Subject: A walking steam reptile for next season

Hello,

We make live-steam toys and sell them through model-steam dealers. The dealers keep asking for something that walks. Please design us a hand-sized, spirit-fired steam model that walks on four legs like a reptile, with its engine and gears in plain view. It should carry a small driver's seat and console. These are ornaments only. There should be no electrics.

We expect to sell 200 a year at about 450 US dollars in the shop, so one should cost us no more than 200 dollars to build.

It has to fit our display box: at most 200 mm long, 150 mm wide and 140 mm high, with the legs in any position. Dry mass should be no more than 650 g.

It will walk on smooth tabletops and on the rubber mats that dealers lay on their counters, at 20 mm/s or more, for at least three minutes on one filling. Tables are seldom true, so it must not spill burning spirit on one that is 1° out of level. If the steam fails it should stand where it is, not sag or roll.

Our boiler paperwork is written for 1.25 bar working pressure, relief at 2 bar and a proof test at 4 bar on every boiler. Please keep to those figures. The fuel is methylated spirit. The fire must go out before the boiler runs dry, because owners forget. Water and spirit both go in with the syringe we already supply, which has a 1.6 mm needle.

Owners like to take these models apart. Ordinary hexagon keys should be enough for the legs and running gear, and a worn leg should come off without disturbing the rest.

Regards

---

**1. What the table asks of the machine**

The pieces add up to about 579 g dry, against my first allowance of 510 g. With water and spirit the walker weighs about 0.6 kg, or 5.9 N. I size the leg pins for 6 N each, an estimate still to be tested. Turning both axles should take about 85 N·mm on rubber, also an estimate. The boiler parts are sized for the 4 bar proof test.

**2. Fire at the tail, spirit at the nose**

The boiler lies across the tail and the tank sits at the nose, 127.5 mm from the burner. A tank beside the boiler would need less pipe, but the flame would warm the spirit. An upright boiler of the same size, with its valve on top, would stand about 137 mm high. That nearly uses up the height limit, and the flame would see only a 30 mm disc instead of the underside of a 35 mm long barrel.

**3. A foot that travels further than its crank**

A foot carried directly on a 7 mm crank sweeps 14 mm. Two steps a turn at 23 rpm give 11 mm/s, about half the target. A longer crank would also make the body bob more. I therefore use a linkage: two curved links of 32.5 mm from the crank pin, a triangle and a straight link on a fixed hip, a second straight link, and a claw. The claw sweeps 34 mm and lifts 2.6 mm. The front legs mirror the rear ones, so cranks pointing nearly the same way put diagonal claws down together.

The leg plates are 1 mm stainless 304. Each leg pack is 21 mm deep outside a 91 mm chassis, which makes 133 mm overall.

**4. One worm, which is also the brake**

At 20:1, spur gears would deliver about 4.6 × 20 × 0.9 = 83 N·mm, which is less than the estimated need, and the legs could drive them backwards. A single-start worm on a 66-tooth gear gives 66:1 in one stage. Its lead angle is 5.2°. With friction of 0.12 its efficiency is about 0.41, so the axles get 4.6 × 66 × 0.41 = 124 N·mm, less what the engine's own drag takes. It holds the walker still as long as friction stays above about 0.085.

The axles are 53 mm apart, so two 39.6 mm gears cannot meet. A 25-tooth idler joins them and keeps both turning the same way. All gears are module 0.6. The worm is phosphor bronze and the gears are brass. The axles are hardened 420 steel, 2.45 mm in diameter. A 6 N pin load 19.5 mm from the middle of the bush's bearing land bends one to 81 MPa.

**5. An engine without valve gear**

A slide-valve engine needs an eccentric, a valve and a steam chest. An oscillating cylinder opens its own ports by rocking, so the cost aim settles it.
- **Torque:** the 7 mm bore gives 38.5 mm² × 0.125 N/mm² = 4.8 N. Over a 10 mm stroke at 60% mean pressure that is 4.8 × 10 × 0.6 / 2π = 4.6 N·mm. Walking on rubber should ask 4.3 at the engine, port drag included. A 6 mm bore would give only 3.4.
- **Ports:** they are 1.3 mm wide with 1.5 mm between them, so the cylinder's port never joins inlet to exhaust.
- **Return stroke:** the brass flywheel stores about 62 mJ at 1,500 rpm, against 29 mJ of work a turn.
- **Pivot:** a nut behind the pivot spring would need a spanner, so a brass collar with a set screw holds it. Flush with the stud's end, the collar sets the spring to 6 mm.

**6. A boiler with its steam way above the water**

The shell is brass, bored to a 0.8 mm wall, with a 1.2 mm flat end. At 4 bar the end sees at most 1.24 × 0.4 × (14.2/1.2)² = 69 MPa at its middle, against about 120 for annealed brass. Steam leaves 9 mm above the boiler's axis, clear of a 10 ml water charge.

The safety valve is at the same height and doubles as the filler plug. Its spring presses with 0.62 N on a 2 mm seat, and 0.62/3.14 = 0.197 N/mm², or 2 bar.

**7. The spirit level**

An overflow in the back of the tank limits the charge to about 4 ml, counting pipe and burner. It holds the level 7.4 mm below the burner's rim. The gait should pitch the body by up to 1.8°, which takes 127.5 × tan 1.8° = 4.0 mm. The remaining 3.4 mm allows 1.5° of table slope. The filling hole is 2 mm, for the needle.

Left open, the overflow would spill if the walker were tipped over, and the flame could light that spirit. After filling, a rubber ring on the tank therefore slides over overflow and filling hole together. Pushed aside squarely, it opens both, so the overflow still limits the charge. Only a 0.5 mm pinhole stays open for air. With the walker on its side, even 4 ml would fill only 8.8 mm of the tank's length, and the pinhole is more than 11 mm from either end.

**8. One folded blank, and a mesh set by hand**

Separate sides and decks would need screws and a jig to square them. One blank of 1 mm stainless 304 gives the sides, decks, engine lug, pipe rest, seat and console. Sheet of 1.5 mm would add about 70 g and use up the mass limit. The axle bushes bear on only 1.5 mm, so their 0.05 mm of play accepts 1.9° of fold error.

Unbroken sheet would hide the worm and the upper teeth of the axle gears. The rear deck therefore has a 10 × 10 mm window above the worm, and each side has two of 13 × 12 mm above the crank discs. At least 4.5 mm of sheet stays beside them. If one such strip alone carried a leg's 6 N at the full 21 mm of its pack, it would see 6 × 6 × 21 / 4.5 = 168 MPa, and 304 yields at about 205.

Soldering moves the engine by more than the worm's mesh allows. The power unit therefore swings on a pilot in the lug, 15.5 mm behind the mesh, where 1° moves the worm 0.27 mm. One M3 screw locks it. A groove in the port block straddles the rear deck's edge and relieves the lug's neck.

**9. Joints that stay free when tightened**

Each moving eye turns on a flanged brass bush. The screw clamps the bush and leaves the 1 mm link 0.2 mm of end play.

**Making, at 200 a year**
- **Chassis and leg plates:** laser-cut, since stamping tools would not pay. The bush seats are reamed after folding, because folding moves them.
- **Bushes, spacers, collars, tank, boiler and valve:** turned from bar, so they are round wherever possible.
- **Gears:** turned and hobbed. The worm is thread-cut in the same chucking as its bore.
- **Port block and cylinder:** milled, with the port faces lapped flat.
- **Shafts:** turned, flatted for set screws, hardened and ground.
- **Fuel pipe:** soft copper with one bend.
- **Bought:** ISO screws, nuts, washers and dowels, the E-clip, valve ball, FKM O-ring, the tank's EPDM ring and cotton wick.

**Assembly and service**
1. Press in the axle bushes and fit the hip screws.
2. Solder the boiler, port block and fittings; proof-test, lap the port face, press in the shaft bearing, and add the crankshaft and worm.
3. Hang this unit on the lug. Fit the flywheel, cylinder and safety valve.
4. Solder the tank, pipe and burner, then slip the rubber ring onto the tank. Lay the pipe in its rest and screw the tank to the side.
5. Fit the idler, then the axle gears and axles. Set the worm with a 0.05 mm paper strip.
6. Fit the crank discs, left opposite right.
7. Build each leg in a jig, then fit it by its hip and crank screws. It comes off the same way.

**Check against the brief**
- **Size:** met; 174 × 133 × 125 mm through the whole stride, against 200 × 150 × 140.
- **Mass:** met by calculation; about 579 g of the 650 allowed.
- **Speed:** to be tested; about 66 mm an axle turn gives 25 mm/s.
- **Smooth table and rubber mat:** to be tested. On rubber the engine has only 7% in hand; if it stalls, the bore must grow, and the pivot spring with it.
- **Three minutes:** to be tested. The cylinder uses 0.73 g of steam a minute, or 4.4 g in three minutes if losses double it.
- **Fire out before water:** to be tested. It holds while less than about 31% of the spirit's 83 kJ reaches the water; if more does, the overflow must sit lower.
- **1° slope:** to be tested; by calculation the spirit stays below the burner's rim up to 1.5°.
- **Standing still:** to be tested with oiled gears. If it creeps, the worm needs a smaller lead angle.
- **1.25 bar working:** to be tested. The port face should stay shut to about 1.45 bar.
- **2 bar relief and 4 bar proof:** to be tested on every boiler.
- **Syringe:** met; the 1.6 mm needle enters the 2 mm tank hole and the open valve bush.
- **Hexagon keys alone:** missed; the legs' nuts also need a 5 mm spanner, and the idler's E-clip needs pliers. A collar with a set screw must replace the clip. The nuts must be fixed to the leg plates and chassis sides, with the hip screws entering from outside; how to hold the fixed nuts on 1 mm sheet, and at what cost, has to be worked out.
- **A leg off alone:** met; its hip lock nut and crank screw free it.
- **Engine and gears in view:** met; the cylinder stands clear above the deck, the worm and the axle gears show through their windows, and the idler shows from above, between the decks.
- **Seat, console and no electrics:** met.
- **Cost:** not costed. Pieces, soldering, testing and assembly have to be priced against the 200 dollars before release. The single blank, the valveless engine, the repeated leg pieces and the lack of special tooling serve it.

A trade-off I accept: a single-acting engine needs a flick of the flywheel to start. Two points stay open. The claws lift only 2.6 mm, so thick edges will stop it; the buyer has to say whether it must climb onto the mats. About 5 N at the seat's top bends its neck, and lifting the walker by it takes 5.9 N, so the seat's 4 mm necks must be wider.

One thing I don't accept untested: a walker that is tipped over can still leak at the pinhole and the wick, and the flame can light that spirit. How much leaks has to be tested with the walker on its side and on its back. If the owner forgets to slide the ring back after filling, the overflow spills too. The ring is also soft: pushed aside only at the filling hole, it need skew by only 3 mm to leave the overflow shut, and an overfilled tank runs over at the burner. How easily that happens has to be tested by hand, with the flame out. A closure that can't skew or be forgotten has to be worked out before release.

The model that follows still lacks the fixed nuts, the idler's collar, the wider necks and that closure. I won't release it until it has them.

design.py (build123d, millimetres) builds the pieces and their assembly, and ends with product, the parts list, where each made piece names the folder of its shop programs. Its other words: bodies: what moves as one, the first standing still; joins: how the copies of a body hold; joints: a tree, each at 0 in the pose drawn; stops: copies that meet at the end of a range; loops: pins that close a linkage; couples: gears, screws, belts and cables; springs: their two ends; order: each copy with the way it comes from, and how far; show: about six seconds of the product at work; in_place: wound, tied or threaded where it sits; yearly: how many are made in a year; spec: the ratings, loads, sizes and flows of such a product; drives: what moves each axis; balances: it walks, flies, swims or balances. Part 1 of 2:

FILE: design.py
"""Four-legged live-steam walker: spirit burner, pot boiler, oscillating engine, worm drive, linkage legs."""
from math import acos, asin, atan2, ceil, cos, degrees, floor, hypot, pi, radians, sin, sqrt, tan

from build123d import *


# Places are measured from the middle between the axles: +x to the left, +y to the rear, +z up.

# Chassis: one folded blank
SHEET, BEND_R = 1, 1
HALF_WIDTH, DECK_Z = 45.5, 29
SIDE_TOP, DECK_EDGE = DECK_Z - SHEET - BEND_R, HALF_WIDTH - SHEET - BEND_R
SIDE_FRONT, SIDE_REAR, SIDE_BOTTOM = -79, 73.5, -9
NOSE_Z, NOSE_KNEE, NOSE_FOOT = 5.5, -68, -56
NOTCH_FRONT, NOTCH_FLOOR, NOTCH_SLOPE = -20.5, 10, (11, 7.5)
DECK_FRONT, DECK_NOSE = -80, 37
DECK_WINDOW, SIDE_WINDOW, SIDE_WINDOWS_AT = (10, 10), (13, 12), [(-31.5, 16.5), (28, 16.5)]  # show the worm and the axle gears; at least 4.5 of sheet stays beside them
FRONT_FOLD, REAR_FOLD = (-55.5, -36.5), (17, 46.5)
CORNER_R, BLEND_R, SLOT = 3, 5, 1.2
NECK = 4  # seat and console are ornaments, trued up by hand: about 5 N at the seat's top bends its neck
EAR_R, EAR_Y = 6, -80.5
SEAT_X, SEAT_Y = -13, -54.5
RISER, PAN, BACK, WING = (24, 17), (22, 21), (21, 17), (16, 33)
PAN_RISE, BACK_LEAN, WING_FOLD, WING_TOP, WING_NECK = 10, 6, 72, 10.5, 5
CONSOLE_X, TABLE, TABLE_RISE = 24.5, (26, 23), 5
LUG, LUG_Y, LUG_NECK = (12, 16), 39, 10
REST_Y, REST_FOLD, REST_LIP, LIP_FOLD = 36, 75, (12, 4.5), 60  # a tab of the right side cradles the fuel pipe and sets the burner's height

# Clearance holes, and tap drills by thread
CLEAR_M25, CLEAR_M3 = 2.6, 3.2
TAP_DRILL = {2: 1.6, 2.5: 2.05, 3: 2.5}
BREAK = 0.3

# Shafts, hardened and ground, and their bushes
SHAFT_BORE, SHAFT_D = 2.5, 2.45
FLAT_R, FLAT_L = 0.95, 4  # flats for the set screws
PRESS, END_PLAY = 0.02, 0.1  # every pressed seat is this much over its hole; the short ones are also knurled
SEAT_D, BUSH_L, BUSH_FLANGE = 4, 2.8, (5.5, 0.5)
NOSE_D, LAND_L = 3.9, 1.5  # an axle runs only in its bush's nose, which the press doesn't close; so short a land bears 1.9 degrees of error in the folds
AXLE_Y, AXLE_L = 26.5, 105.5
IDLER_ENDS, CLIP_GROOVE = (-56, 48), (1.9, 0.55)  # E-clip groove to DIN 6799
SLEEVE_D = 4

# Gearing: 66 to 1 from engine to axles
MODULE, PRESSURE_ANGLE, BACKLASH = 0.6, 20, 0.06
GEAR_TEETH, GEAR_FACE, IDLER_TEETH, IDLER_FACE = 66, 3, 25, 4
HUB_D, HUB_L = 8, 4.5
MARK_D, MARK_R, MARK_ANGLE = 1.5, 15, 195
WORM_PITCH_D, WORM_L, WORM_BACKLASH = 6.6, 9, 0.14  # single start, right hand
WORM_HUB_D, WORM_NECK_D, WORM_NECK_L = 7.5, 5, 3
WORM_LEAD, WORM_D, WORM_ROOT_D = pi * MODULE, WORM_PITCH_D + 2 * MODULE, WORM_PITCH_D - 2.5 * MODULE
WORM_GAP = WORM_LEAD / 2 + WORM_BACKLASH - 2.5 * MODULE * tan(radians(PRESSURE_ANGLE))
WORM_START = HUB_L + WORM_NECK_L
WORM_LENGTH = WORM_START + WORM_L + WORM_NECK_L
IDLER_Z = -sqrt((MODULE * (GEAR_TEETH + IDLER_TEETH) / 2) ** 2 - AXLE_Y ** 2)

# Legs: lengths between pins
HIP = (23, -1)
CRANK_R, CURVED_L, STRAIGHT_L, ARM_L, TRIANGLE_SPAN = 7, 32.5, 23, 22.5, 31.5
CLAW_TIP, TIP_R, CLAW_HOLLOW = (0.5, -31.7), 0.4, ((-0.5, -12.5), -9.2)
EYE_R, EYE_D = 3, 4
TRIANGLE_ARCS, CLAW_ARCS, CURVED_ARCS, WAIST_ARC = (-26, 110, -80), (-12, -50, 52, -27), (-22, 38), -45
DISC_D, DISC_L, DISC_GROOVES, DISC_GROOVE = 18, 7, (2.4, 4.6), (0.5, 0.2)
HOLD_R, HOLD_ANGLE, HOLD_D = 5, -75, 2.5
SET_SCREW_L, DISC_SCREW_L, SET_TAP_R, SET_DRILL_R = 3, 6, 0, -0.7  # set screws

# Legs: what is stacked on the pins, and where, measured outward from the chassis side
WASHER_D, WASHER_T, NUT_T, LOCK_NUT_T = 6, 0.5, 2, 2.75
SPIGOT_D, SPIGOT_L = 3.94, 1.2  # the eyes turn on flanged bushes
SPACER_D, LONG_SPACER, SHORT_SPACER = 5.5, 6, 4.5
COLLAR_D, COLLAR_L = 3.6, 2.5  # carries the crank screw's clamping force
LONG_SCREW, SHORT_SCREW = 16, 10
LAYER, EYE_PLAY = WASHER_T + SPIGOT_L, (SPIGOT_L - SHEET) / 2
HIP_BUSH = NUT_T + SHORT_SPACER
PLATE_IN = HIP_BUSH + WASHER_T + EYE_PLAY
PLATE_OUT = PLATE_IN + SHEET
STRAIGHT_IN = PLATE_OUT + WASHER_T + 1.5 * EYE_PLAY
STRAIGHT_FLANGE = PLATE_OUT + WASHER_T + LAYER
UPPER_WASHER = PLATE_OUT + WASHER_T + LONG_SPACER
UPPER_FLANGE = UPPER_WASHER + WASHER_T + LAYER
LOWER_FLANGE = UPPER_FLANGE + LAYER
DISC_IN = BUSH_FLANGE[1] + END_PLAY

# Engine: 7 mm bore, 10 mm stroke, single acting
ENGINE_X, ENGINE_Z = 21, (MODULE * GEAR_TEETH + WORM_PITCH_D) / 2
PIVOT_H, THROW = 23, 5
BLOCK_X, BLOCK_Z, BLOCK_T = (-12.5, 4), (-3.5, 32.5), 4.5
DECK_GROOVE, DECK_LAP, GROOVE_LEAD = (1.3, 1.3), 1, 0.2  # the block sits over the rear deck's edge with play all round, and catches the boiler's leverage before the lug's neck yields
GROOVE_Z, BLOCK_FRONT = DECK_Z - SHEET / 2 - ENGINE_Z, REAR_FOLD[1] - DECK_LAP
PORT_FACE = BLOCK_FRONT + BLOCK_T
SEAM, SEAM_Z = 1.2, DECK_Z + BEND_R + LUG[1] + BREAK - ENGINE_Z
PORT_R, PORT_D, PASSAGE_D = 6.5, 1.3, 1.5  # ports and steam ways
SWING = degrees(asin(THROW / PIVOT_H))
PORT_X, PORT_Z = PORT_R * sin(radians(SWING)), PIVOT_H + PORT_R * cos(radians(SWING))
NIPPLE_D, PIN_D, SOCKET_L, DOWEL_Z, SOLDER_GAP = 2.5, 2, 3, 13, 0.05  # nipple and dowel locate the block
BORE, BORE_DRILL, BORE_TOP, DRILL_TOP = 7, 6.8, 8.4, 9
CYLINDER_D, CYLINDER_AXIS, CYLINDER_Z, SADDLE_Z = 9, 7, (-12, 10.5), -3.5
PISTON_D, PISTON_Z, OIL_GROOVES, OIL_GROOVE = BORE - 0.02, (15.5, 23.5), (18.5, 21.5), (0.5, 0.25)  # ground; seals by its close fit and oil
ROD_D, BIG_END_D, BIG_END_L, BIG_END_TAPER = 2.5, 4.5, 5, 2.5
PIVOT_BORE, STUD_D, STUD_L, STUD_END = 3, 2.95, 15, 7  # the thinner end takes the spring's collar
STUD_FLAT = STUD_L - HUB_L + FLAT_L / 2  # the flat stops short of the end, so that the collar can't creep off
STUD_AF, STUD_COLLAR, COLLAR_ROOM = 4, 0.8, (5.2, 1)  # the collar seats on the lapped face and holds the stud square to it
TAIL_THREAD, TAIL_PITCH, TAIL_L, TAIL_RELIEF, TAIL_TAP, TAIL_DRILL = 2, 0.25, 2.2, (1.65, 0.9), 2.6, 3  # M2 x 0.25 into the cylinder
PIVOT_SPRING = dict(wire=0.45, outer=4.2, active_coils=6, free_length=10.2, fitted_length=6)  # 4.7 N, or 4.5 N/cm2, holds the port face shut to 1.45 bar
CRANK_D, CRANK_T = 15, 2.5
CRANK_PIN_D, CRANK_PIN_L, THRUST_L = 1.96, 9, 0.2
CRANK_Y, CRANK_PIN_SEAT = PORT_FACE + THRUST_L + END_PLAY, CRANK_T - THRUST_L
BEARING_D, BEARING_L = 4.5, BLOCK_FRONT - AXLE_Y - WORM_L / 2 - WORM_NECK_L - END_PLAY
FLYWHEEL_D, FLYWHEEL_T, FLYWHEEL_Y, RECESS_D, RECESS_T = 37, 4.5, -3, 30, 1.5
FLYWHEEL_HUB = (9, 3.5)
SHAFT_Y = (FLYWHEEL_Y - FLYWHEEL_HUB[1] - 1, CRANK_Y + CRANK_T)
WORM_Y = AXLE_Y - WORM_L / 2 - WORM_START

# Boiler: 25 ml, silver-soldered and tested to 4 bar. It takes 10 ml of water from a syringe, through the safety valve's bush.
BOILER_Y, BOILER_Z, CAP_FACE = 52.5, 43.5, ENGINE_X + BLOCK_X[0]
CAP_D, CAP_T, CAP_CHAMFER = 35, 9, 0.8
SHELL_D, SHELL_END, END_CHAMFER = 30, -35, 0.7
SHELL_WALL, SHELL_HEAD, CAP_HEAD, CAP_BORE = 0.8, 1.2, 2, SHELL_D + 2 * SOLDER_GAP
CAP_FLOOR = CAP_T - CAP_HEAD
SHELL_L = CAP_FLOOR - SHELL_END
MOUNT_AT, MOUNT_SCREW = (-10.5, -1.5), 5
BLIND_BUSH, BUSH_SHOULDER, MOUNT_TAP, MOUNT_DRILL = (5, 7.5), 0.5, 4.9, 5.8  # keeps the steam from the mounting screw
PILOT_D, PILOT_L = 3.98, 0.7  # that bush's pilot enters a reamed hole in the lug; the worm's mesh is set at assembly by swinging the engine on it
KEY_AT, KEY_HOLE = (-10, -8), 2.4  # a dowel in a wider hole of the lug limits the swing
NIPPLE_AT = (PORT_FACE - BLOCK_T / 2 - BOILER_Y, ENGINE_Z + PORT_Z - BOILER_Z)
DOWEL_AT = (NIPPLE_AT[0], ENGINE_Z + DOWEL_Z - BOILER_Z)

# Safety valve and filler in one, on the back of the shell and as high as the engine's steam way. It lifts at 2 bar and blows rearward
VALVE_ALONG, VALVE_HEIGHT = 16.5, 9
VALVE_BUSH, VALVE_FLANGE = (8, 11.5), (9.5, 2)
VALVE_FACE = sqrt((SHELL_D / 2) ** 2 - (VALVE_HEIGHT - VALVE_FLANGE[0] / 2) ** 2) + VALVE_FLANGE[1]
VALVE_THREAD, VALVE_PITCH, VALVE_SHANK = 6, 0.75, 6.5
O_RING, GLAND_D, VALVE_RELIEF = (5, 1), 6.7, (5.1, 1.5)  # the ring lies in the thread's relief, squeezed by 20%; the head stops on the bush
VALVE_D, VALVE_HEAD, VALVE_SEAT_D, VALVE_SEAT_Z, BALL_D, BALL_LIFT = 9, 7, 2, -4, 3, 0.5
RETAINER_THREAD, RETAINER_PITCH, RETAINER_L, RETAINER_TAP = 4, 0.5, 5, 5.8
RETAINER_HEAD, RETAINER_RELIEF, RETAINER_AF, RETAINER_STEM = (6, 1), (3.3, 1), 2.8, 1.8
VALVE_SPRING = dict(wire=0.25, outer=2.8, active_coils=5, free_length=5.4, fitted_length=3.9)  # 0.62 N on a 2 mm seat
BALL_Z = VALVE_SEAT_Z + sqrt(BALL_D ** 2 - VALVE_SEAT_D ** 2) / 2
RETAINER_Z = VALVE_HEAD - RETAINER_L
VALVE_SPRING_Z = RETAINER_Z - VALVE_SPRING["fitted_length"]
STEM_L = RETAINER_Z - BALL_Z - BALL_D / 2 - BALL_LIFT

# Spirit tank, pipe and burner. The overflow limits the charge to 4 ml, which ends before the water, and keeps it 7.4 under the burner's rim.
# The gait pitches the body by 1.8 degrees and takes 4 of that; the rest allows for a floor that slopes by 1.5 degrees.
TANK_Y, TANK_Z, TANK_D, TANK_L = -75, 4, 26, 33
TANK_BORE, TANK_END, TANK_CAP_D, TANK_CAP_T = 24, 1, 24.4, 3
TANK_GROOVES, TANK_GROOVE = [start + 2 * k for start in (4, 23) for k in range(4)], (0.7, 0.3)
TANK_SCREW_AT, DRAIN_AT, FILL_D, AIR_D, PIPE_AT = (-3, 7.5), (3.5, -8), 2, 0.5, 20
OVERFLOW_D, OVERFLOW_ANGLE, OVERFLOW_AT = 4, -20, 14  # in the back of the tank: fill until the spirit shows there
TANK_RING = (1, 6)  # thickness and width of the rubber ring that slides over overflow and filling hole together
PIPE_D, PIPE_WALL, PIPE_SLOPE, PIPE_BEND_R = 4, 0.5, 60, 7
CUP_D, CUP_L, CUP_INLET, CUP_GROOVE_Z = 11, 22, 3.5, 15  # its top lies under the wick's strands
CUP_BORE, CUP_FLOOR, CUP_ENTRY, TANK_ENTRY = 9, 1.2, 2, 1.3
WICK_D, WICK_OUT, STRANDS, STRAND_T, STRAND_DROOP, STRAND_GAP = 9.5, 3, 14, 2, 3, 0.4
WICK_IN, WICK_TAIL_D = 11, 4  # its tail reaches the cup's floor and empties the pipe
PIPE_X, PIPE_START = PIPE_AT + SHEET - HALF_WIDTH, TANK_D / 2 - TANK_ENTRY
REST_REACH, REST_LIFT = PIPE_AT - BEND_R, PIPE_D / 2 - BEND_R
REST_DROP = (REST_REACH * cos(radians(REST_FOLD)) - REST_LIFT) / sin(radians(REST_FOLD))
REST_L = REST_REACH * sin(radians(REST_FOLD)) + REST_DROP * cos(radians(REST_FOLD)) + REST_LIFT * tan(radians(LIP_FOLD / 2))
PIPE_Z = SIDE_BOTTOM - REST_DROP
PIPE_DROP = (TANK_Z - PIPE_Z - PIPE_BEND_R * (1 - cos(radians(PIPE_SLOPE)))) / sin(radians(PIPE_SLOPE)) - PIPE_START
PIPE_RUN = (BOILER_Y - CUP_D / 2 + CUP_ENTRY - TANK_Y
            - (PIPE_START + PIPE_DROP) * cos(radians(PIPE_SLOPE)) - PIPE_BEND_R * sin(radians(PIPE_SLOPE)))

REAR_CRANK, FRONT_LEAD_TEETH, ENGINE_CRANK = -46, 1, 65

UP = (Align.CENTER, Align.CENTER, Align.MIN)
DOWN = (Align.CENTER, Align.CENTER, Align.MAX)


def polar(radius, angle):
    return Vector(radius * cos(radians(angle)), radius * sin(radians(angle)))


def meet(a, from_a, b, from_b, hand):
    """The point at those distances from a and b, left (1) or right (-1) of the line from a to b."""
    span = (b - a).length
    way, along = (b - a) / span, (from_a ** 2 - from_b ** 2 + span ** 2) / (2 * span)
    return a + way * along + Vector(-way.Y, way.X) * hand * sqrt(from_a ** 2 - along ** 2)


def blended(rounds, arcs):
    """A face bounded by rounds (centre, radius), counter-clockwise, each joined to the next by a tangent arc; hollow radii are negative."""
    rounds, chain = [(Vector(centre), r) for centre, r in rounds], []
    for (a, ra), (b, rb), r in zip(rounds, rounds[1:] + rounds[:1], arcs):
        centre = meet(a, abs(r - ra), b, abs(r - rb), 1 if r > 0 else -1)
        chain += [(a + (a - centre) * ra / (r - ra), centre, r), (b + (b - centre) * rb / (r - rb), b, rb)]
    with BuildSketch(mode=Mode.PRIVATE) as sketch:
        with BuildLine():
            for (start, centre, r), (end, _, _) in zip(chain, chain[1:] + chain[:1]):
                TangentArc(start, end, tangent=Vector(centre.Y - start.Y, start.X - centre.X) / r)
        make_face()
    return sketch.sketch


def rounded(*corners):
    """A polygon of corners (x, y) or (x, y, radius)."""
    with BuildSketch(mode=Mode.PRIVATE) as sketch:
        with BuildLine():
            Polyline([corner[:2] for corner in corners], close=True)
        make_face()
        for x, y, r in (corner for corner in corners if len(corner) == 3):
            fillet(sketch.vertices().sort_by_distance((x, y, 0))[0], r)
    face = sketch.face()
    return face if face.normal_at().Z > 0 else -face


def hexagon(across_flats):
    return Face(Wire.make_polygon([polar(across_flats / sqrt(3), 60 * k) for k in range(6)]))


def half_section(*points):
    """The section of a turned piece through (diameter, z), to be revolved about z."""
    return Face(Wire.make_polygon([(d / 2, 0, z) for d, z in points]))


def groove(diameter, z, width, depth):
    """The section of a square groove with its middle at z."""
    return half_section((diameter, z - width / 2), (diameter, z + width / 2), (diameter - 2 * depth, z + width / 2), (diameter - 2 * depth, z - width / 2))


def drilled(diameter, depth, start=0):
    """A twist-drilled hole from z = -start down to its full depth, with the drill's point."""
    point = diameter / 2 / tan(radians(59))
    return Solid.revolve(half_section((0, -start), (diameter, -start), (diameter, -depth), (0, -depth - point)), 360, Axis.Z)


def set_screw_hole(rim_d, z):
    """An M2.5 hole from the rim at +x into the bore."""
    tapped = Solid.make_cylinder(2.5 / 2, rim_d / 2, Plane((SET_TAP_R, 0, z), z_dir=(1, 0, 0)))
    return tapped + Plane((rim_d / 2, 0, z), z_dir=(1, 0, 0)) * drilled(TAP_DRILL[2.5], rim_d / 2 - SET_DRILL_R)


def rims(part, diameter):
    """The circular edges of that diameter, lowest first."""
    return part.edges().filter_by(GeomType.CIRCLE).filter_by(lambda e: abs(2 * e.radius - diameter) < 1e-4).sort_by(Axis.Z)


# ---------------------------------------------------------------- chassis

def deck_outline():
    seat_left, seat_right = SEAT_X + RISER[0] / 2 + SLOT, SEAT_X - RISER[0] / 2 - SLOT
    lug_root, lug_front = CAP_FACE + SHEET + BEND_R, LUG_Y - LUG[0] / 2 - SLOT
    lug_tip = CAP_FACE - LUG[1] - SLOT
    front = rounded((-DECK_NOSE, DECK_FRONT), (DECK_NOSE, DECK_FRONT), (DECK_EDGE, FRONT_FOLD[0]), (DECK_EDGE, FRONT_FOLD[1]),
                    (seat_left, FRONT_FOLD[1]), (seat_left, SEAT_Y), (seat_right, SEAT_Y), (seat_right, FRONT_FOLD[1]),
                    (-DECK_EDGE, FRONT_FOLD[1]), (-DECK_EDGE, FRONT_FOLD[0]))
    rear = rounded((-DECK_EDGE, REAR_FOLD[0]), (DECK_EDGE, REAR_FOLD[0]), (DECK_EDGE, REAR_FOLD[1]), (lug_root, REAR_FOLD[1]),
                   (lug_root, lug_front), (lug_tip, lug_front), (lug_tip, REAR_FOLD[1]), (-DECK_EDGE, REAR_FOLD[1]))
    with BuildSketch(mode=Mode.PRIVATE) as sketch:
        add([front, rear])
        with Locations((ENGINE_X, AXLE_Y)):
            RectangleRounded(*DECK_WINDOW, CORNER_R, mode=Mode.SUBTRACT)
    return sketch.sketch


BUSH_PLACES = [(-AXLE_Y, 0), (0, IDLER_Z), (AXLE_Y, 0)]
TANK_SCREW = (TANK_Y + TANK_SCREW_AT[0], TANK_Z + TANK_SCREW_AT[1])


def side_outline(side, seat_d):
    """The left (1) or right (-1) side, hanging from its fold; the right one has the ear for the tank."""
    spot = lambda y, z, *r: (-side * y, SIDE_TOP - z, *r)
    nose = [(SIDE_FRONT, NOSE_Z, CORNER_R)] if side > 0 else [(SIDE_FRONT, NOSE_Z + 2 * EAR_R), (EAR_Y, NOSE_Z + 2 * EAR_R), (EAR_Y, NOSE_Z)]
    corners = [(SIDE_FRONT, SIDE_TOP), *nose, (NOSE_KNEE, NOSE_Z, 2 * BLEND_R), (NOSE_FOOT, SIDE_BOTTOM, CORNER_R),
               (SIDE_REAR, SIDE_BOTTOM, CORNER_R), (SIDE_REAR, SIDE_TOP, CORNER_R), (REAR_FOLD[0], SIDE_TOP), (REAR_FOLD[0], NOTCH_FLOOR, BLEND_R),
               (NOTCH_FRONT + NOTCH_SLOPE[0], NOTCH_FLOOR, CORNER_R), (NOTCH_FRONT, NOTCH_FLOOR + NOTCH_SLOPE[1]), (NOTCH_FRONT, SIDE_TOP)]
    plate = rounded(*(spot(*corner) for corner in corners))
    with BuildSketch(mode=Mode.PRIVATE) as sketch:
        add(plate)
        with Locations(spot(0, IDLER_Z)):
            Circle(BLEND_R)
        if side < 0:
            with Locations(spot(EAR_Y, NOSE_Z + EAR_R)):
                Circle(EAR_R)
            with Locations(spot(*TANK_SCREW)):
                Circle(CLEAR_M3 / 2, mode=Mode.SUBTRACT)
        with Locations([spot(*place) for place in BUSH_PLACES]):
            Circle(seat_d / 2, mode=Mode.SUBTRACT)
        with Locations([spot(end * (AXLE_Y + HIP[0]), HIP[1]) for end in (-1, 1)]):
            Circle(CLEAR_M25 / 2, mode=Mode.SUBTRACT)
        with Locations([spot(*place) for place in SIDE_WINDOWS_AT]):
            RectangleRounded(*SIDE_WINDOW, CORNER_R, mode=Mode.SUBTRACT)
    return sketch.sketch


def leaf(size, tip_r=0):
    """A rectangular panel that stands on its fold."""
    half, tip = size[0] / 2, [tip_r] * (tip_r > 0)
    return rounded((-half, 0), (half, 0), (half, size[1], *tip), (-half, size[1], *tip))


def wing_outline(side):
    top, foot = -side * WING_NECK / 2, side * (WING[1] - WING_NECK / 2)
    return rounded((top, 0), (foot, 0, CORNER_R), (foot, WING[0], CORNER_R), (top, WING[0], CORNER_R))


LUG_HOLES = [((BOILER_Y + at[0], BOILER_Z + at[1]), diameter) for at, diameter in ((MOUNT_AT, SEAT_D), (KEY_AT, KEY_HOLE))]


def lug_outline(stock):
    with BuildSketch(mode=Mode.PRIVATE) as sketch:
        add(leaf(LUG, CORNER_R / 2))
        for (y, z), diameter in LUG_HOLES:
            with Locations((y - LUG_Y, z - DECK_Z - BEND_R)):
                Circle((diameter - stock) / 2, mode=Mode.SUBTRACT)
    return sketch.sketch


def chassis_folds(stock=0):
    """Each panel: the panel it hangs on, where and which way it leaves that, the angle (up is positive), its necks (middle, width), its outline.
    The holes that are finished after folding are smaller by stock."""
    necks = lambda side: [(-side * sum(fold) / 2, fold[1] - fold[0]) for fold in (FRONT_FOLD, REAR_FOLD)]
    wing_root = WING_TOP - WING_NECK / 2
    return {
        "left side": ("deck", (DECK_EDGE, 0), 0, -90, necks(1), side_outline(1, SEAT_D - stock)),
        "right side": ("deck", (-DECK_EDGE, 0), 180, -90, necks(-1), side_outline(-1, SEAT_D - stock)),
        "rest": ("right side", (REST_Y, SIDE_TOP - SIDE_BOTTOM), 90, -REST_FOLD, [(0, REST_LIP[0])], leaf((REST_LIP[0], REST_L))),
        "lip": ("rest", (0, REST_L), 90, -LIP_FOLD, [(0, REST_LIP[0])], leaf(REST_LIP, CORNER_R / 2)),
        "lug": ("deck", (CAP_FACE + SHEET + BEND_R, LUG_Y), 180, 90, [(0, LUG_NECK)], lug_outline(stock)),
        "console": ("deck", (CONSOLE_X, DECK_FRONT), -90, 90, [(0, NECK)], leaf(RISER)),
        "table": ("console", (0, RISER[1]), 90, 90 - TABLE_RISE, [(0, NECK)], leaf(TABLE, CORNER_R / 2)),
        "riser": ("deck", (SEAT_X, SEAT_Y), 90, 90, [(0, NECK)], leaf(RISER)),
        "pan": ("riser", (0, RISER[1]), 90, PAN_RISE - 90, [(0, NECK)], leaf(PAN)),
        "back": ("pan", (0, PAN[1]), 90, 90 - PAN_RISE - BACK_LEAN, [(0, NECK)], leaf(BACK, CORNER_R)),
        "left wing": ("back", (BACK[0] / 2, wing_root), 0, WING_FOLD, [(0, WING_NECK)], wing_outline(1)),
        "right wing": ("back", (-BACK[0] / 2, wing_root), 180, WING_FOLD, [(0, WING_NECK)], wing_outline(-1)),
    }


def make_chassis():
    """Sides, decks, engine lug, pipe rest, seat and console, folded from one blank."""
    places = {"deck": Pos(0, 0, DECK_Z - SHEET)}
    deck, folds = places["deck"] * deck_outline(), chassis_folds()
    with BuildPart() as chassis:
        extrude(deck, SHEET)
        for name, (parent, root, heading, angle, necks, outline) in folds.items():
            start = places[parent] * Pos(*root) * Rot(0, 0, heading - 90)
            centre = SHEET + BEND_R if angle > 0 else -BEND_R
            fold_line = Axis((0, 0, centre), (angle, 0, 0)).located(start)
            for middle, width in necks:
                revolve(start * Face.make_rect(width, SHEET, Plane((middle, 0, SHEET / 2), (1, 0, 0), (0, 1, 0))), fold_line, abs(angle))
            places[name] = start * Pos(0, 0, centre) * Rot(angle, 0, 0) * Pos(0, 0, -centre)
            extrude(places[name] * outline, SHEET)
    return chassis.part


def make_axle_bush():
    """Its bore is relieved under the pressed seat."""
    with BuildPart() as bush:
        Cylinder(BUSH_FLANGE[0] / 2, BUSH_FLANGE[1], align=DOWN)
        Cylinder((SEAT_D + PRESS) / 2, SHEET, align=UP)
        Cylinder(NOSE_D / 2, BUSH_L, align=UP)
        Hole(SHAFT_BORE / 2)
        with Locations((0, 0, BUSH_L - LAND_L)):
            Hole(CLEAR_M25 / 2, BUSH_L)
        chamfer(rims(bush, NOSE_D)[-1], BREAK)
    return bush.part


# ---------------------------------------------------------------- legs

TRIANGLE_TOP = meet(Vector(0, 0), ARM_L, Vector(ARM_L, 0), TRIANGLE_SPAN, 1)


def make_triangle():
    """Rocks on the hip; its top and knee holes take clamped screws."""
    with BuildPart() as triangle:
        extrude(blended([((0, 0), EYE_R), ((ARM_L, 0), EYE_R), (TRIANGLE_TOP, EYE_R)], TRIANGLE_ARCS), SHEET)
        Hole(EYE_D / 2)
        with Locations((ARM_L, 0), TRIANGLE_TOP):
            Hole(CLEAR_M25 / 2)
    return triangle.part


def make_claw():
    with BuildPart() as claw:
        extrude(blended([((0, 0), EYE_R), CLAW_HOLLOW, (CLAW_TIP, TIP_R), ((ARM_L, 0), EYE_R)], CLAW_ARCS), SHEET)
        with Locations((0, 0), (ARM_L, 0)):
            Hole(CLEAR_M25 / 2)
    return claw.part


def make_curved_link():
    with BuildPart() as link:
        extrude(blended([((0, 0), EYE_R), ((CURVED_L, 0), EYE_R)], CURVED_ARCS), SHEET)
        with Locations((0, 0), (CURVED_L, 0)):
            Hole(EYE_D / 2)
    return link.part


def make_straight_link():
    with BuildPart() as link:
        extrude(blended([((0, 0), EYE_R), ((STRAIGHT_L, 0), EYE_R)], (WAIST_ARC, WAIST_ARC)), SHEET)
        with Locations((0, 0), (STRAIGHT_L, 0)):
            Hole(EYE_D / 2)
    return link.part


def make_pivot_bush():
    """Clamped by the leg screw; the eye turns on its spigot with 0.2 of end play."""
    with BuildPart() as bush:
        Cylinder(WASHER_D / 2, WASHER_T, align=UP)
        Cylinder(SPIGOT_D / 2, LAYER, align=UP)
        Hole(CLEAR_M25 / 2)
        chamfer(rims(bush, SPIGOT_D)[-1], BREAK / 2)
    return bush.part


def sleeve(diameter, bore, length, edge=BREAK / 2):
    with BuildPart() as tube:
        Cylinder(diameter / 2, length, align=UP)
        Hole(bore / 2)
        if edge:
            chamfer(rims(tube, diameter), edge)
    return tube.part


def make_long_spacer():
    return sleeve(SPACER_D, CLEAR_M25, LONG_SPACER)


def make_short_spacer():
    return sleeve(SPACER_D, CLEAR_M25, SHORT_SPACER)


def make_crank_collar():
    return sleeve(COLLAR_D, CLEAR_M25, COLLAR_L, 0)


CRANK_HOLE, HOLD_HOLE = polar(CRANK_R, -90), polar(HOLD_R, HOLD_ANGLE - 90)


def make_crank_disc():
    """The set screw lies along +x, a quarter turn from the crank pin, so that left and right cranks stand opposite.
    The second hole is plain: a peg in it holds the disc while the crank screw is tightened."""
    with BuildPart() as disc:
        Cylinder(DISC_D / 2, DISC_L, align=UP)
        Hole(SHAFT_BORE / 2)
        chamfer(rims(disc, DISC_D) + rims(disc, SHAFT_BORE), BREAK)
        for z in DISC_GROOVES:
            revolve(groove(DISC_D, z, *DISC_GROOVE), Axis.Z, mode=Mode.SUBTRACT)
        with Locations(CRANK_HOLE):
            Hole(2.5 / 2)
        with Locations(HOLD_HOLE):
            Hole(HOLD_D / 2)
        add(set_screw_hole(DISC_D, DISC_L / 2), mode=Mode.SUBTRACT)
    return disc.part


# ---------------------------------------------------------------- gearing

GEAR_X, IDLER_X = ENGINE_X - GEAR_FACE / 2, ENGINE_X - IDLER_FACE / 2
DISC_X = HALF_WIDTH + DISC_IN
AXLE_FLATS = (-DISC_X - DISC_L / 2, GEAR_X + GEAR_FACE + HUB_L / 2, DISC_X + DISC_L / 2)
IDLER_FLAT = IDLER_X + IDLER_FACE + HUB_L / 2
CLIP_X = HALF_WIDTH + BUSH_FLANGE[1] + END_PLAY
SLEEVE_X = IDLER_X + IDLER_FACE + HUB_L
SLEEVE_L = HALF_WIDTH - BUSH_L - END_PLAY - SLEEVE_X
FLYWHEEL_SCREW_Z = -FLYWHEEL_HUB[1] / 2 + BREAK
ENGINE_FLATS = (FLYWHEEL_Y + FLYWHEEL_SCREW_Z, WORM_Y + HUB_L / 2)


def flats(places):
    """What is milled off a shaft for its set screws."""
    return [Solid.make_box(SHAFT_D, SHAFT_D, FLAT_L, Plane((FLAT_R, -SHAFT_D / 2, z - FLAT_L / 2))) for z in places]


def make_axle():
    with BuildPart() as axle:
        Cylinder(SHAFT_D / 2, AXLE_L)
        chamfer(rims(axle, SHAFT_D), BREAK)
        add(flats(AXLE_FLATS), mode=Mode.SUBTRACT)
    return axle.part


def make_idler_shaft():
    with BuildPart() as shaft:
        with Locations((0, 0, IDLER_ENDS[0])):
            Cylinder(SHAFT_D / 2, IDLER_ENDS[1] - IDLER_ENDS[0], align=UP)
        chamfer(rims(shaft, SHAFT_D), BREAK)
        revolve(groove(SHAFT_D, CLIP_X + CLIP_GROOVE[1] / 2, CLIP_GROOVE[1], (SHAFT_D - CLIP_GROOVE[0]) / 2), Axis.Z, mode=Mode.SUBTRACT)
        add(flats([IDLER_FLAT]), mode=Mode.SUBTRACT)
    return shaft.part


def make_idler_sleeve():
    return sleeve(SLEEVE_D, CLEAR_M25, SLEEVE_L)


def toothed(teeth):
    """The face of an involute spur gear, with a tooth on +x."""
    pitch_r = MODULE * teeth / 2
    base_r, root_r, tip_r = pitch_r * cos(radians(PRESSURE_ANGLE)), pitch_r - 1.25 * MODULE, pitch_r + MODULE
    involute = lambda r: tan(acos(min(base_r / r, 1))) - acos(min(base_r / r, 1))
    half = lambda r: degrees((pi * MODULE / 2 - BACKLASH) / (2 * pitch_r) + involute(pitch_r) - involute(r))
    with BuildSketch(mode=Mode.PRIVATE) as sketch:
        with BuildLine():
            for middle in (360 * k / teeth for k in range(teeth)):
                for hand in (-1, 1):
                    ThreePointArc([polar(r, middle + hand * half(r)) for r in (root_r, pitch_r, tip_r)])
                RadiusArc(polar(tip_r, middle - half(tip_r)), polar(tip_r, middle + half(tip_r)), -tip_r)
                RadiusArc(polar(root_r, middle + half(root_r)), polar(root_r, middle + 360 / teeth - half(root_r)), -root_r)
        make_face()
    return sketch.sketch


def spur_gear(teeth, face):
    with BuildPart() as gear:
        extrude(toothed(teeth), face, dir=(0, 0, 1))
        Cylinder(HUB_D / 2, face + HUB_L, align=UP)
        Hole(SHAFT_BORE / 2)
        chamfer([rims(gear, HUB_D)[-1], *rims(gear, SHAFT_BORE)], BREAK)
        add(set_screw_hole(HUB_D, face + HUB_L / 2), mode=Mode.SUBTRACT)
    return gear.part


def make_axle_gear():
    """The small hole is the timing mark."""
    blank = spur_gear(GEAR_TEETH, GEAR_FACE)
    with BuildPart() as gear:
        add(blank)
        with Locations(polar(MARK_R, MARK_ANGLE)):
            Hole(MARK_D / 2)
    return gear.part


def make_idler_gear():
    return spur_gear(IDLER_TEETH, IDLER_FACE)


def make_worm():
    """The groove crosses +x at the start of the threaded length."""
    flank = (WORM_D + 0.4 - WORM_ROOT_D) / 2 * tan(radians(PRESSURE_ANGLE))
    gap = half_section((WORM_ROOT_D, -WORM_GAP / 2), (WORM_D + 0.4, -WORM_GAP / 2 - flank), (WORM_D + 0.4, WORM_GAP / 2 + flank), (WORM_ROOT_D, WORM_GAP / 2))
    one_turn = Solid.sweep(gap, Wire([Edge.make_helix(WORM_LEAD, WORM_LEAD, WORM_PITCH_D / 2)]), is_frenet=True)
    with BuildPart() as worm:
        Cylinder(WORM_HUB_D / 2, HUB_L, align=UP)
        Cylinder(WORM_NECK_D / 2, WORM_LENGTH, align=UP)
        with Locations((0, 0, WORM_START)):
            Cylinder(WORM_D / 2, WORM_L, align=UP)
        Hole(SHAFT_BORE / 2)
        chamfer([rims(worm, WORM_HUB_D)[0], *rims(worm, SHAFT_BORE)], BREAK)
        for turn in range(-1, int(WORM_L / WORM_LEAD) + 2):
            add(one_turn.translate((0, 0, WORM_START + turn * WORM_LEAD)), mode=Mode.SUBTRACT, clean=False)
        add(set_screw_hole(WORM_HUB_D, HUB_L / 2), mode=Mode.SUBTRACT, clean=False)
    return worm.part


# ---------------------------------------------------------------- engine

def make_engine_shaft():
    with BuildPart() as shaft:
        with Locations((0, 0, SHAFT_Y[0])):
            Cylinder(SHAFT_D / 2, SHAFT_Y[1] - CRANK_T - SHAFT_Y[0], align=UP)
        with Locations((0, 0, SHAFT_Y[1])):
            Cylinder((PIN_D + PRESS) / 2, CRANK_T, align=DOWN)
        chamfer([rims(shaft, SHAFT_D)[0], rims(shaft, PIN_D + PRESS)[-1]], BREAK)
        add(flats(ENGINE_FLATS), mode=Mode.SUBTRACT)
    return shaft.part


def make_engine_crank():
    with BuildPart() as crank:
        Cylinder(CRANK_D / 2, CRANK_T, align=UP)
        chamfer(rims(crank, CRANK_D), BREAK)
        with Locations((0, 0), (THROW, 0)):
            Hole(PIN_D / 2)
    return crank.part


def make_crank_pin():
    with BuildPart() as pin:
        Cylinder((PIN_D + PRESS) / 2, CRANK_PIN_SEAT, align=UP)
        Cylinder(CRANK_PIN_D / 2, CRANK_PIN_L, align=UP)
        chamfer([rims(pin, PIN_D + PRESS)[0], rims(pin, CRANK_PIN_D)[-1]], BREAK)
    return pin.part


def make_flywheel():
    """Recessed on both faces; the hub stands out at the front."""
    with BuildPart() as wheel:
        Cylinder(FLYWHEEL_D / 2, FLYWHEEL_T, align=UP)
        with Locations((0, 0, 0), (0, 0, FLYWHEEL_T - RECESS_T)):
            Cylinder(RECESS_D / 2, RECESS_T, align=UP, mode=Mode.SUBTRACT)
        with Locations((0, 0, RECESS_T)):
            Cylinder(FLYWHEEL_HUB[0] / 2, FLYWHEEL_HUB[1] + RECESS_T, align=DOWN)
        Hole(SHAFT_BORE / 2)
        chamfer([*rims(wheel, FLYWHEEL_D), rims(wheel, FLYWHEEL_HUB[0])[0], *rims(wheel, SHAFT_BORE)], BREAK)
        add(set_screw_hole(FLYWHEEL_HUB[0], FLYWHEEL_SCREW_Z), mode=Mode.SUBTRACT)
    return wheel.part


def make_shaft_bearing():
    """Pressed through the block to its shoulder; its nose takes the worm's thrust, and its rear end keeps the crank off the block."""
    with BuildPart() as bearing:
        Cylinder(BEARING_D / 2, BEARING_L, align=DOWN)
        Cylinder((SEAT_D + PRESS) / 2, BLOCK_T + THRUST_L, align=UP)
        Hole(SHAFT_BORE / 2)
        chamfer([rims(bearing, BEARING_D)[0], rims(bearing, SEAT_D + PRESS)[-1]], BREAK)
    return bearing.part


def make_port_block():
    """The port face, lapped after soldering, is y = 0 and the engine shaft the y axis. Steam enters from the cap's edge and leaves by the outer edge."""
    with BuildPart() as block:
        with Locations((BLOCK_X[0], -BLOCK_T, BLOCK_Z[0])):
            Box(BLOCK_X[1] - BLOCK_X[0], BLOCK_T, BLOCK_Z[1] - BLOCK_Z[0], align=Align.MIN)
        with Locations(Plane((0, 0, 0), z_dir=(0, 1, 0))):
            Hole(SEAT_D / 2)
        with Locations(Plane((0, 0, PIVOT_H), z_dir=(0, 1, 0))):
            CounterBoreHole(PIVOT_BORE / 2, COLLAR_ROOM[0] / 2, COLLAR_ROOM[1])
        with Locations((0, -BLOCK_T, GROOVE_Z)):
            Box(-4 * BLOCK_X[0], 2 * DECK_GROOVE[1], DECK_GROOVE[0], mode=Mode.SUBTRACT)
        chamfer(block.faces().filter_by(Axis.Y).group_by(Axis.Y)[0].edges().filter_by(Axis.X).sort_by(Axis.Z)[1:3], GROOVE_LEAD)
        for edge, hand in zip(BLOCK_X, (-1, 1)):
            add(Plane((hand * PORT_X, 0, PORT_Z), z_dir=(0, 1, 0)) * drilled(PORT_D, BLOCK_T / 2), mode=Mode.SUBTRACT)
            add(Plane((edge, -BLOCK_T / 2, PORT_Z), z_dir=(hand, 0, 0)) * drilled(PASSAGE_D, abs(edge) - PORT_X + BREAK), mode=Mode.SUBTRACT)
        for z, diameter in ((PORT_Z, NIPPLE_D), (DOWEL_Z, PIN_D + SOLDER_GAP)):
            add(Plane((BLOCK_X[0], -BLOCK_T / 2, z), z_dir=(-1, 0, 0)) * drilled(diameter, SOCKET_L), mode=Mode.SUBTRACT)
    return block.part


def make_solder_seam():
    """The bead round the head of the port block, where it meets the cap; it ends above the lug."""
    with BuildPart() as seam:
        for x, leg in ((BLOCK_X[0], SEAM), (BLOCK_X[0] + SEAM, BREAK / 2)):
            with BuildSketch(Plane.YZ.offset(x)), Locations((-BLOCK_T / 2, SEAM_Z)):
                Rectangle(BLOCK_T + 2 * leg, BLOCK_Z[1] + leg - SEAM_Z, align=(Align.CENTER, Align.MIN))
        loft()
        with Locations((BLOCK_X[0], -BLOCK_T, 0)):
            Box(2 * SEAM, BLOCK_T, BLOCK_Z[1], align=Align.MIN, mode=Mode.SUBTRACT)
    return seam.part


def make_steam_nipple():
    return sleeve(NIPPLE_D - SOLDER_GAP, PASSAGE_D, 2 * SOCKET_L, 0)


def make_cylinder():
    """The bore is the z axis, open below; the pivot is at z = 0 on the lapped port face."""
    with BuildPart() as cylinder:
        with BuildSketch(Plane.XY.offset(SADDLE_Z)):
            Circle(CYLINDER_D / 2)
            Rectangle(CYLINDER_D, CYLINDER_AXIS, align=(Align.CENTER, Align.MAX))
        extrude(amount=CYLINDER_Z[1] - SADDLE_Z)
        with Locations((0, 0, CYLINDER_Z[0])):
            Cylinder(CYLINDER_D / 2, SADDLE_Z - CYLINDER_Z[0], align=UP)
            Cylinder(BORE / 2, BORE_TOP - CYLINDER_Z[0], align=UP, mode=Mode.SUBTRACT)
            Cylinder(BORE_DRILL / 2, DRILL_TOP - CYLINDER_Z[0], align=UP, mode=Mode.SUBTRACT)
        with Locations(Plane((0, -CYLINDER_AXIS, PORT_R), z_dir=(0, -1, 0))):
            Hole(PORT_D / 2, CYLINDER_AXIS)
        with Locations(Plane((0, -CYLINDER_AXIS, 0), z_dir=(0, -1, 0))):
            Hole(TAIL_THREAD / 2, TAIL_TAP)
            Hole((TAIL_THREAD - TAIL_PITCH) / 2, TAIL_DRILL)
    return cylinder.part


def make_piston():
    """Piston, rod and big end in one, with two oil grooves; the crank pin is the y axis."""
    with BuildPart() as piston:
        revolve(half_section((0, -BIG_END_L / 2), (BIG_END_D, -BIG_END_L / 2), (BIG_END_D, BIG_END_L / 2), (ROD_D, BIG_END_L / 2 + BIG_END_TAPER),
                             (ROD_D, PISTON_Z[0]), (PISTON_D, PISTON_Z[0]), (PISTON_D, PISTON_Z[1]), (0, PISTON_Z[1])), Axis.Z)
        chamfer([rims(piston, BIG_END_D)[0], *rims(piston, PISTON_D)], BREAK)
        for z in OIL_GROOVES:
            revolve(groove(PISTON_D, z, *OIL_GROOVE), Axis.Z, mode=Mode.SUBTRACT)
        with Locations(Plane.XZ):
            Hole(PIN_D / 2)
    return piston.part


def make_pivot_stud():
    """Screwed into the lapped cylinder by its hexagon collar, whose underside is z = 0; its end is flatted for the spring's collar."""
    with BuildPart() as stud:
        extrude(hexagon(STUD_AF), STUD_COLLAR)
        Cylinder(STUD_D / 2, STUD_L - STUD_END, align=UP)
        Cylinder(SHAFT_D / 2, STUD_L, align=UP)
        Cylinder(TAIL_THREAD / 2, TAIL_L, align=DOWN)
        chamfer([rims(stud, SHAFT_D)[-1], rims(stud, TAIL_THREAD)[0]], 2 / 3 * BREAK)
        add(flats([STUD_FLAT]), mode=Mode.SUBTRACT)
        revolve(groove(TAIL_THREAD, -TAIL_RELIEF[1] / 2, TAIL_RELIEF[1], (TAIL_THREAD - TAIL_RELIEF[0]) / 2), Axis.Z, mode=Mode.SUBTRACT)
    return stud.part


def make_pivot_collar():
    """Holds the pivot spring, whose end is at z = 0. Flush with the stud's end, it sets the spring's length."""
    with BuildPart() as collar:
        Cylinder(HUB_D / 2, HUB_L, align=UP)
        Hole(SHAFT_BORE / 2)
        chamfer(rims(collar, HUB_D) + rims(collar, SHAFT_BORE), BREAK)
        add(set_screw_hole(HUB_D, FLAT_L / 2), mode=Mode.SUBTRACT)
    return collar.part


def make_pivot_spring():
    return sleeve(PIVOT_SPRING["outer"], PIVOT_SPRING["outer"] - 2 * PIVOT_SPRING["wire"], PIVOT_SPRING["fitted_length"], 0)


# ---------------------------------------------------------------- boiler

CAP_HOLES = [(MOUNT_AT, BLIND_BUSH[0]), (NIPPLE_AT, NIPPLE_D), (DOWEL_AT, PIN_D + SOLDER_GAP), (KEY_AT, PIN_D + SOLDER_GAP)]


def make_boiler_cap():
    """Open at z = 0, where the shell is soldered in; the engine is soldered to its outer face."""
    with BuildPart() as cap:
        Cylinder(CAP_D / 2, CAP_T, align=UP)
        Cylinder(CAP_BORE / 2, CAP_FLOOR, align=UP, mode=Mode.SUBTRACT)
        chamfer(rims(cap, CAP_D)[-1], CAP_CHAMFER)
        chamfer([rims(cap, CAP_D)[0], rims(cap, CAP_BORE)[0]], BREAK)
        for place, diameter in CAP_HOLES:
            with Locations(place):
                Hole(diameter / 2)
    return cap.part


def make_boiler_shell():
    """Its mouth, z = 0, stands on the cap's floor. The valve's hole looks along +x, and -y is up."""
    with BuildPart() as shell:
        Cylinder(SHELL_D / 2, SHELL_L, align=UP)
        chamfer(rims(shell, SHELL_D)[-1], END_CHAMFER)
        chamfer(rims(shell, SHELL_D)[0], BREAK)
        Cylinder(SHELL_D / 2 - SHELL_WALL, SHELL_L - SHELL_HEAD, align=UP, mode=Mode.SUBTRACT)
        with Locations(Plane((0, -VALVE_HEIGHT, VALVE_ALONG), z_dir=(1, 0, 0))):
            Cylinder(VALVE_BUSH[0] / 2, SHELL_D, align=UP, mode=Mode.SUBTRACT)
    return shell.part


def make_blind_bush():
    """Goes into the cap from inside as far as its shoulder, and is soldered there; only its pilot stands above the outer face, z = 0."""
    hole, length = BLIND_BUSH
    with BuildPart() as bush:
        Cylinder((hole - SOLDER_GAP) / 2, CAP_HEAD, align=DOWN)
        Cylinder(PILOT_D / 2, PILOT_L, align=UP)
        with Locations((0, 0, -CAP_HEAD)):
            Cylinder(hole / 2 + BUSH_SHOULDER, length - CAP_HEAD, align=DOWN)
        chamfer([rims(bush, hole - SOLDER_GAP)[-1], rims(bush, PILOT_D)[-1]], BREAK / 2)
        with Locations((0, 0, PILOT_L)):
            Hole(3 / 2, PILOT_L + MOUNT_TAP)
        add(drilled(TAP_DRILL[3], MOUNT_DRILL), mode=Mode.SUBTRACT)
    return bush.part


def make_valve_bush():
    """Soldered into the shell as far as its flange; the O-ring seals in its mouth, z = 0."""
    with BuildPart() as bush:
        Cylinder(VALVE_FLANGE[0] / 2, VALVE_FLANGE[1], align=DOWN)
        Cylinder((VALVE_BUSH[0] - SOLDER_GAP) / 2, VALVE_BUSH[1], align=DOWN)
        CounterBoreHole(VALVE_THREAD / 2, GLAND_D / 2, VALVE_RELIEF[1])
        chamfer([rims(bush, VALVE_BUSH[0] - SOLDER_GAP)[0], rims(bush, GLAND_D)[-1]], 2 / 3 * BREAK)
    return bush.part


def make_valve_body():
    """Knurled, and screwed in with the fingers. While it is out for filling, a pin through its inlet shows that the ball is free."""
    with BuildPart() as body:
        Cylinder(VALVE_D / 2, VALVE_HEAD, align=UP)
        Cylinder(VALVE_THREAD / 2, VALVE_SHANK, align=DOWN)
        chamfer([rims(body, VALVE_THREAD)[0], rims(body, VALVE_D)[-1]], 2 * BREAK)
        revolve(groove(VALVE_THREAD, -VALVE_RELIEF[1] / 2, VALVE_RELIEF[1], (VALVE_THREAD - VALVE_RELIEF[0]) / 2), Axis.Z, mode=Mode.SUBTRACT)
        Hole(VALVE_SEAT_D / 2)
        with Locations((0, 0, VALVE_HEAD)):
            Hole((RETAINER_THREAD - RETAINER_PITCH) / 2, VALVE_HEAD - VALVE_SEAT_Z)
            Hole(RETAINER_THREAD / 2, RETAINER_TAP)
    return body.part


def make_valve_screw():
    """Tightened down on its head, which fixes the spring's length. Steam escapes past its flats, and its stem limits the ball's lift."""
    with BuildPart() as screw:
        Cylinder(RETAINER_THREAD / 2, RETAINER_L, align=UP)
        chamfer(rims(screw, RETAINER_THREAD)[0], BREAK)
        revolve(groove(RETAINER_THREAD, RETAINER_L - RETAINER_RELIEF[1] / 2, RETAINER_RELIEF[1], (RETAINER_THREAD - RETAINER_RELIEF[0]) / 2), Axis.Z, mode=Mode.SUBTRACT)
        with Locations((0, 0, RETAINER_L)):
            Cylinder(RETAINER_HEAD[0] / 2, RETAINER_HEAD[1], align=UP)
        Box(RETAINER_HEAD[0] + 1, RETAINER_AF, RETAINER_L + RETAINER_HEAD[1], align=UP, mode=Mode.INTERSECT)
        Cylinder(RETAINER_STEM / 2, STEM_L, align=DOWN)
    return screw.part


def make_valve_spring():
    return sleeve(VALVE_SPRING["outer"], VALVE_SPRING["outer"] - 2 * VALVE_SPRING["wire"], VALVE_SPRING["fitted_length"], 0)


# ---------------------------------------------------------------- tank and burner

TANK_HOLES = [(PIPE_D + SOLDER_GAP, -PIPE_SLOPE, PIPE_AT), (AIR_D, 180 - PIPE_SLOPE, PIPE_AT),
              (FILL_D, 180 - PIPE_SLOPE, OVERFLOW_AT), (OVERFLOW_D, OVERFLOW_ANGLE, OVERFLOW_AT)]


def make_tank():
    """The pinhole for air lies opposite the pipe's hole, and the filling hole in line with the overflow, whose lower edge is 6 above the floor."""
    with BuildPart() as tank:
        Cylinder(TANK_D / 2, TANK_L, align=UP)
        chamfer(rims(tank, TANK_D)[-1], END_CHAMFER)
        Cylinder(TANK_BORE / 2, TANK_L - TANK_END, align=UP, mode=Mode.SUBTRACT)
        Cylinder(TANK_CAP_D / 2, TANK_CAP_T, align=UP, mode=Mode.SUBTRACT)
        for z in TANK_GROOVES:
            revolve(groove(TANK_D, z, *TANK_GROOVE), Axis.Z, mode=Mode.SUBTRACT)
        for diameter, angle, z in TANK_HOLES:
            with Locations(Plane((0, 0, z), z_dir=polar(1, angle))):
                Cylinder(diameter / 2, TANK_D, align=UP, mode=Mode.SUBTRACT)
    return tank.part


def make_tank_cap():
    """Tapped M3 for the mounting screw and M2 for the drain screw."""
    with BuildPart() as cap:
        Cylinder((TANK_CAP_D - 2 * SOLDER_GAP) / 2, TANK_CAP_T, align=UP)
        with Locations(TANK_SCREW_AT):
            Hole(3 / 2)
        with Locations(DRAIN_AT):
            Hole(2 / 2)
    return cap.part

def make_fuel_pipe():
    """Leaves the tank along its radius from the origin, and runs level to the burner."""
    heading = Vector(0, cos(radians(PIPE_SLOPE)), -sin(radians(PIPE_SLOPE)))
    lead = PIPE_BEND_R * tan(radians(PIPE_SLOPE / 2))
    corner = heading * (PIPE_DROP + lead)
    with BuildPart() as pipe:
        with BuildLine():
            FilletPolyline((0, 0, 0), corner, corner + (0, lead + PIPE_RUN, 0), radius=PIPE_BEND_R)
        with BuildSketch(Plane((0, 0, 0), z_dir=heading)):
            Circle(PIPE_D / 2)
            Circle(PIPE_D / 2 - PIPE_WALL, mode=Mode.SUBTRACT)
        sweep()
    return pipe.part


def make_burner_cup():
    with BuildPart() as cup:
        Cylinder(CUP_D / 2, CUP_L, align=UP)
        chamfer(rims(cup, CUP_D), BREAK)
        revolve(groove(CUP_D, CUP_GROOVE_Z, *DISC_GROOVE), Axis.Z, mode=Mode.SUBTRACT)
        with Locations((0, 0, CUP_L)):
            Hole(CUP_BORE / 2, CUP_L - CUP_FLOOR)
        with Locations(Plane((0, 0, CUP_INLET), z_dir=(0, -1, 0))):
            Cylinder((PIPE_D + SOLDER_GAP) / 2, CUP_D, align=UP, mode=Mode.SUBTRACT)
    return cup.part


# ---------------------------------------------------------------- bought pieces

def make_wick():
    """A plug of cotton, squeezed into the cup, whose strands droop over the rim."""
    floor_z, inside, outside = CUP_FLOOR - CUP_L, CUP_D + 2 * STRAND_GAP, CUP_D + 2 * (STRAND_GAP + STRAND_T)
    with BuildPart() as wick:
        revolve(half_section((0, floor_z), (WICK_TAIL_D, floor_z), (WICK_TAIL_D, -WICK_IN), (WICK_D, -WICK_IN), (WICK_D, STRAND_GAP), (inside, STRAND_GAP),
                             (inside, -STRAND_DROOP), (outside, -STRAND_DROOP), (outside, WICK_OUT), (0, WICK_OUT)), Axis.Z)
        fillet(rims(wick, outside)[-1], WICK_OUT)
        with PolarLocations(WICK_D / 2 + STRAND_GAP, STRANDS):
            Box(CUP_D, 2 * STRAND_GAP, CUP_L, align=(Align.MIN, Align.CENTER, Align.CENTER), mode=Mode.SUBTRACT)
    return wick.part


def make_o_ring():
    with BuildPart() as ring:
        Torus(sum(O_RING) / 2, O_RING[1] / 2)
    return ring.part


def cap_screw(d, length, head_d, key):
    """ISO 4762."""
    with BuildPart() as screw:
        Cylinder(d / 2, length, align=DOWN)
        Cylinder(head_d / 2, d, align=UP)
        chamfer(rims(screw, d)[0], d / 10)
        fillet(rims(screw, head_d)[-1], d / 5)
        extrude(Pos(0, 0, d) * hexagon(key), -0.55 * d, mode=Mode.SUBTRACT)
    return screw.part


def set_screw(length):
    """ISO 4026, M2.5."""
    with BuildPart() as screw:
        Cylinder(2.5 / 2, length, align=DOWN)
        chamfer(rims(screw, 2.5)[0], 0.3)
        extrude(hexagon(1.3), -1.2, mode=Mode.SUBTRACT)
    return screw.part


def hex_nut(d, across_flats, height, collar=0):
    """ISO 4032, or ISO 10511 with its collar."""
    with BuildPart() as nut:
        extrude(hexagon(across_flats), height)
        wide, edge = 1.2 * across_flats, 0.08 * across_flats
        revolve(half_section((0, 0), (across_flats, 0), (wide, edge), (wide, height - edge), (across_flats, height), (0, height)), Axis.Z, mode=Mode.INTERSECT)
        if collar:
            with Locations((0, 0, height)):
                Cone(0.475 * across_flats, 0.4 * across_flats, collar, align=UP)
        Hole(d / 2)
    return nut.part


def make_drain_screw():
    """ISO 7045, M2 x 4."""
    with BuildPart() as screw:
        revolve(half_section((0, -4), (1.5, -4), (2, -3.75), (2, 0), (4, 0), (4, 0.7), (2.4, 1.6), (0, 1.6)), Axis.Z)
        with Locations((0, 0, 1.6)), PolarLocations(0, 2, angular_range=180):
            Box(1.9, 0.45, 0.9, align=DOWN, mode=Mode.SUBTRACT)
    return screw.part


def make_clip():
    """DIN 6799, 1.9."""
    with BuildPart() as clip:
        Cylinder(4.5 / 2, 0.5, align=UP)
        Hole(CLIP_GROOVE[0] / 2)
        Box(4.5, 1.56, 0.5, align=(Align.MIN, Align.CENTER, Align.MIN), mode=Mode.SUBTRACT)
    return clip.part


def make_ball():
    with BuildPart() as ball:
        Sphere(BALL_D / 2)
    return ball.part


def make_dowel():
    """ISO 2338."""
    with BuildPart() as pin:
        Cylinder(PIN_D / 2, 2 * SOCKET_L, align=UP)
        chamfer(rims(pin, PIN_D), 0.2)
    return pin.part


# ---------------------------------------------------------------- the pose

def meshing(angle, teeth, toward, other_teeth):
    """The angle of a gear that lies in the direction toward from one that stands at angle."""
    return toward + 180 + 180 / other_teeth - (angle - toward) * teeth / other_teeth


SLANT, TOOTH = degrees(atan2(-IDLER_Z, AXLE_Y)), 360 / GEAR_TEETH
REAR_GEAR = REAR_CRANK + 90
IDLER_ANGLE = meshing(REAR_GEAR, GEAR_TEETH, 180 + SLANT, IDLER_TEETH)
FRONT_CRANK = REAR_CRANK + (meshing(IDLER_ANGLE, IDLER_TEETH, 180 - SLANT, GEAR_TEETH) - REAR_GEAR) % TOOTH + FRONT_LEAD_TEETH * TOOTH
WORM_ANGLE = 180 - 360 * (WORM_L / 2 / WORM_LEAD + (90 - REAR_GEAR) / TOOTH)
CRANKS = {-1: FRONT_CRANK, 1: REAR_CRANK}
AXLES = {-1: "front axle", 1: "rear axle"}
LEGS = {"left front": (1, -1), "left rear": (1, 1), "right front": (-1, -1), "right rear": (-1, 1)}


def leg_pins(leg, turn=0):
    side, end = LEGS[leg]
    throw = polar(side * CRANK_R, CRANKS[end] + turn)
    crank, hip = Vector(end * throw.X, throw.Y), Vector(HIP)
    top, heel = meet(crank, CURVED_L, hip, ARM_L, 1), meet(crank, CURVED_L, hip, STRAIGHT_L, -1)
    knee = meet(hip, ARM_L, top, TRIANGLE_SPAN, -1)
    ankle = meet(heel, ARM_L, knee, STRAIGHT_L, -1)
    tip = meet(heel, hypot(*CLAW_TIP), ankle, hypot(ARM_L - CLAW_TIP[0], CLAW_TIP[1]), -1)
    return dict(crank=crank, hip=hip, top=top, heel=heel, knee=knee, ankle=ankle, tip=tip)


AXLE_HEIGHT = TIP_R - min(leg_pins(leg)["tip"].Y for leg in LEGS)


def point(x, y, z):
    return Vector(x, y, z + AXLE_HEIGHT)


def across(x, y, z, angle=0, side=1):
    """A place whose z points to the left (1) or right (-1), and whose x is turned from rearward toward up."""
    return Plane(point(x, y, z), (0, cos(radians(angle)), sin(radians(angle))), (side, 0, 0)).location
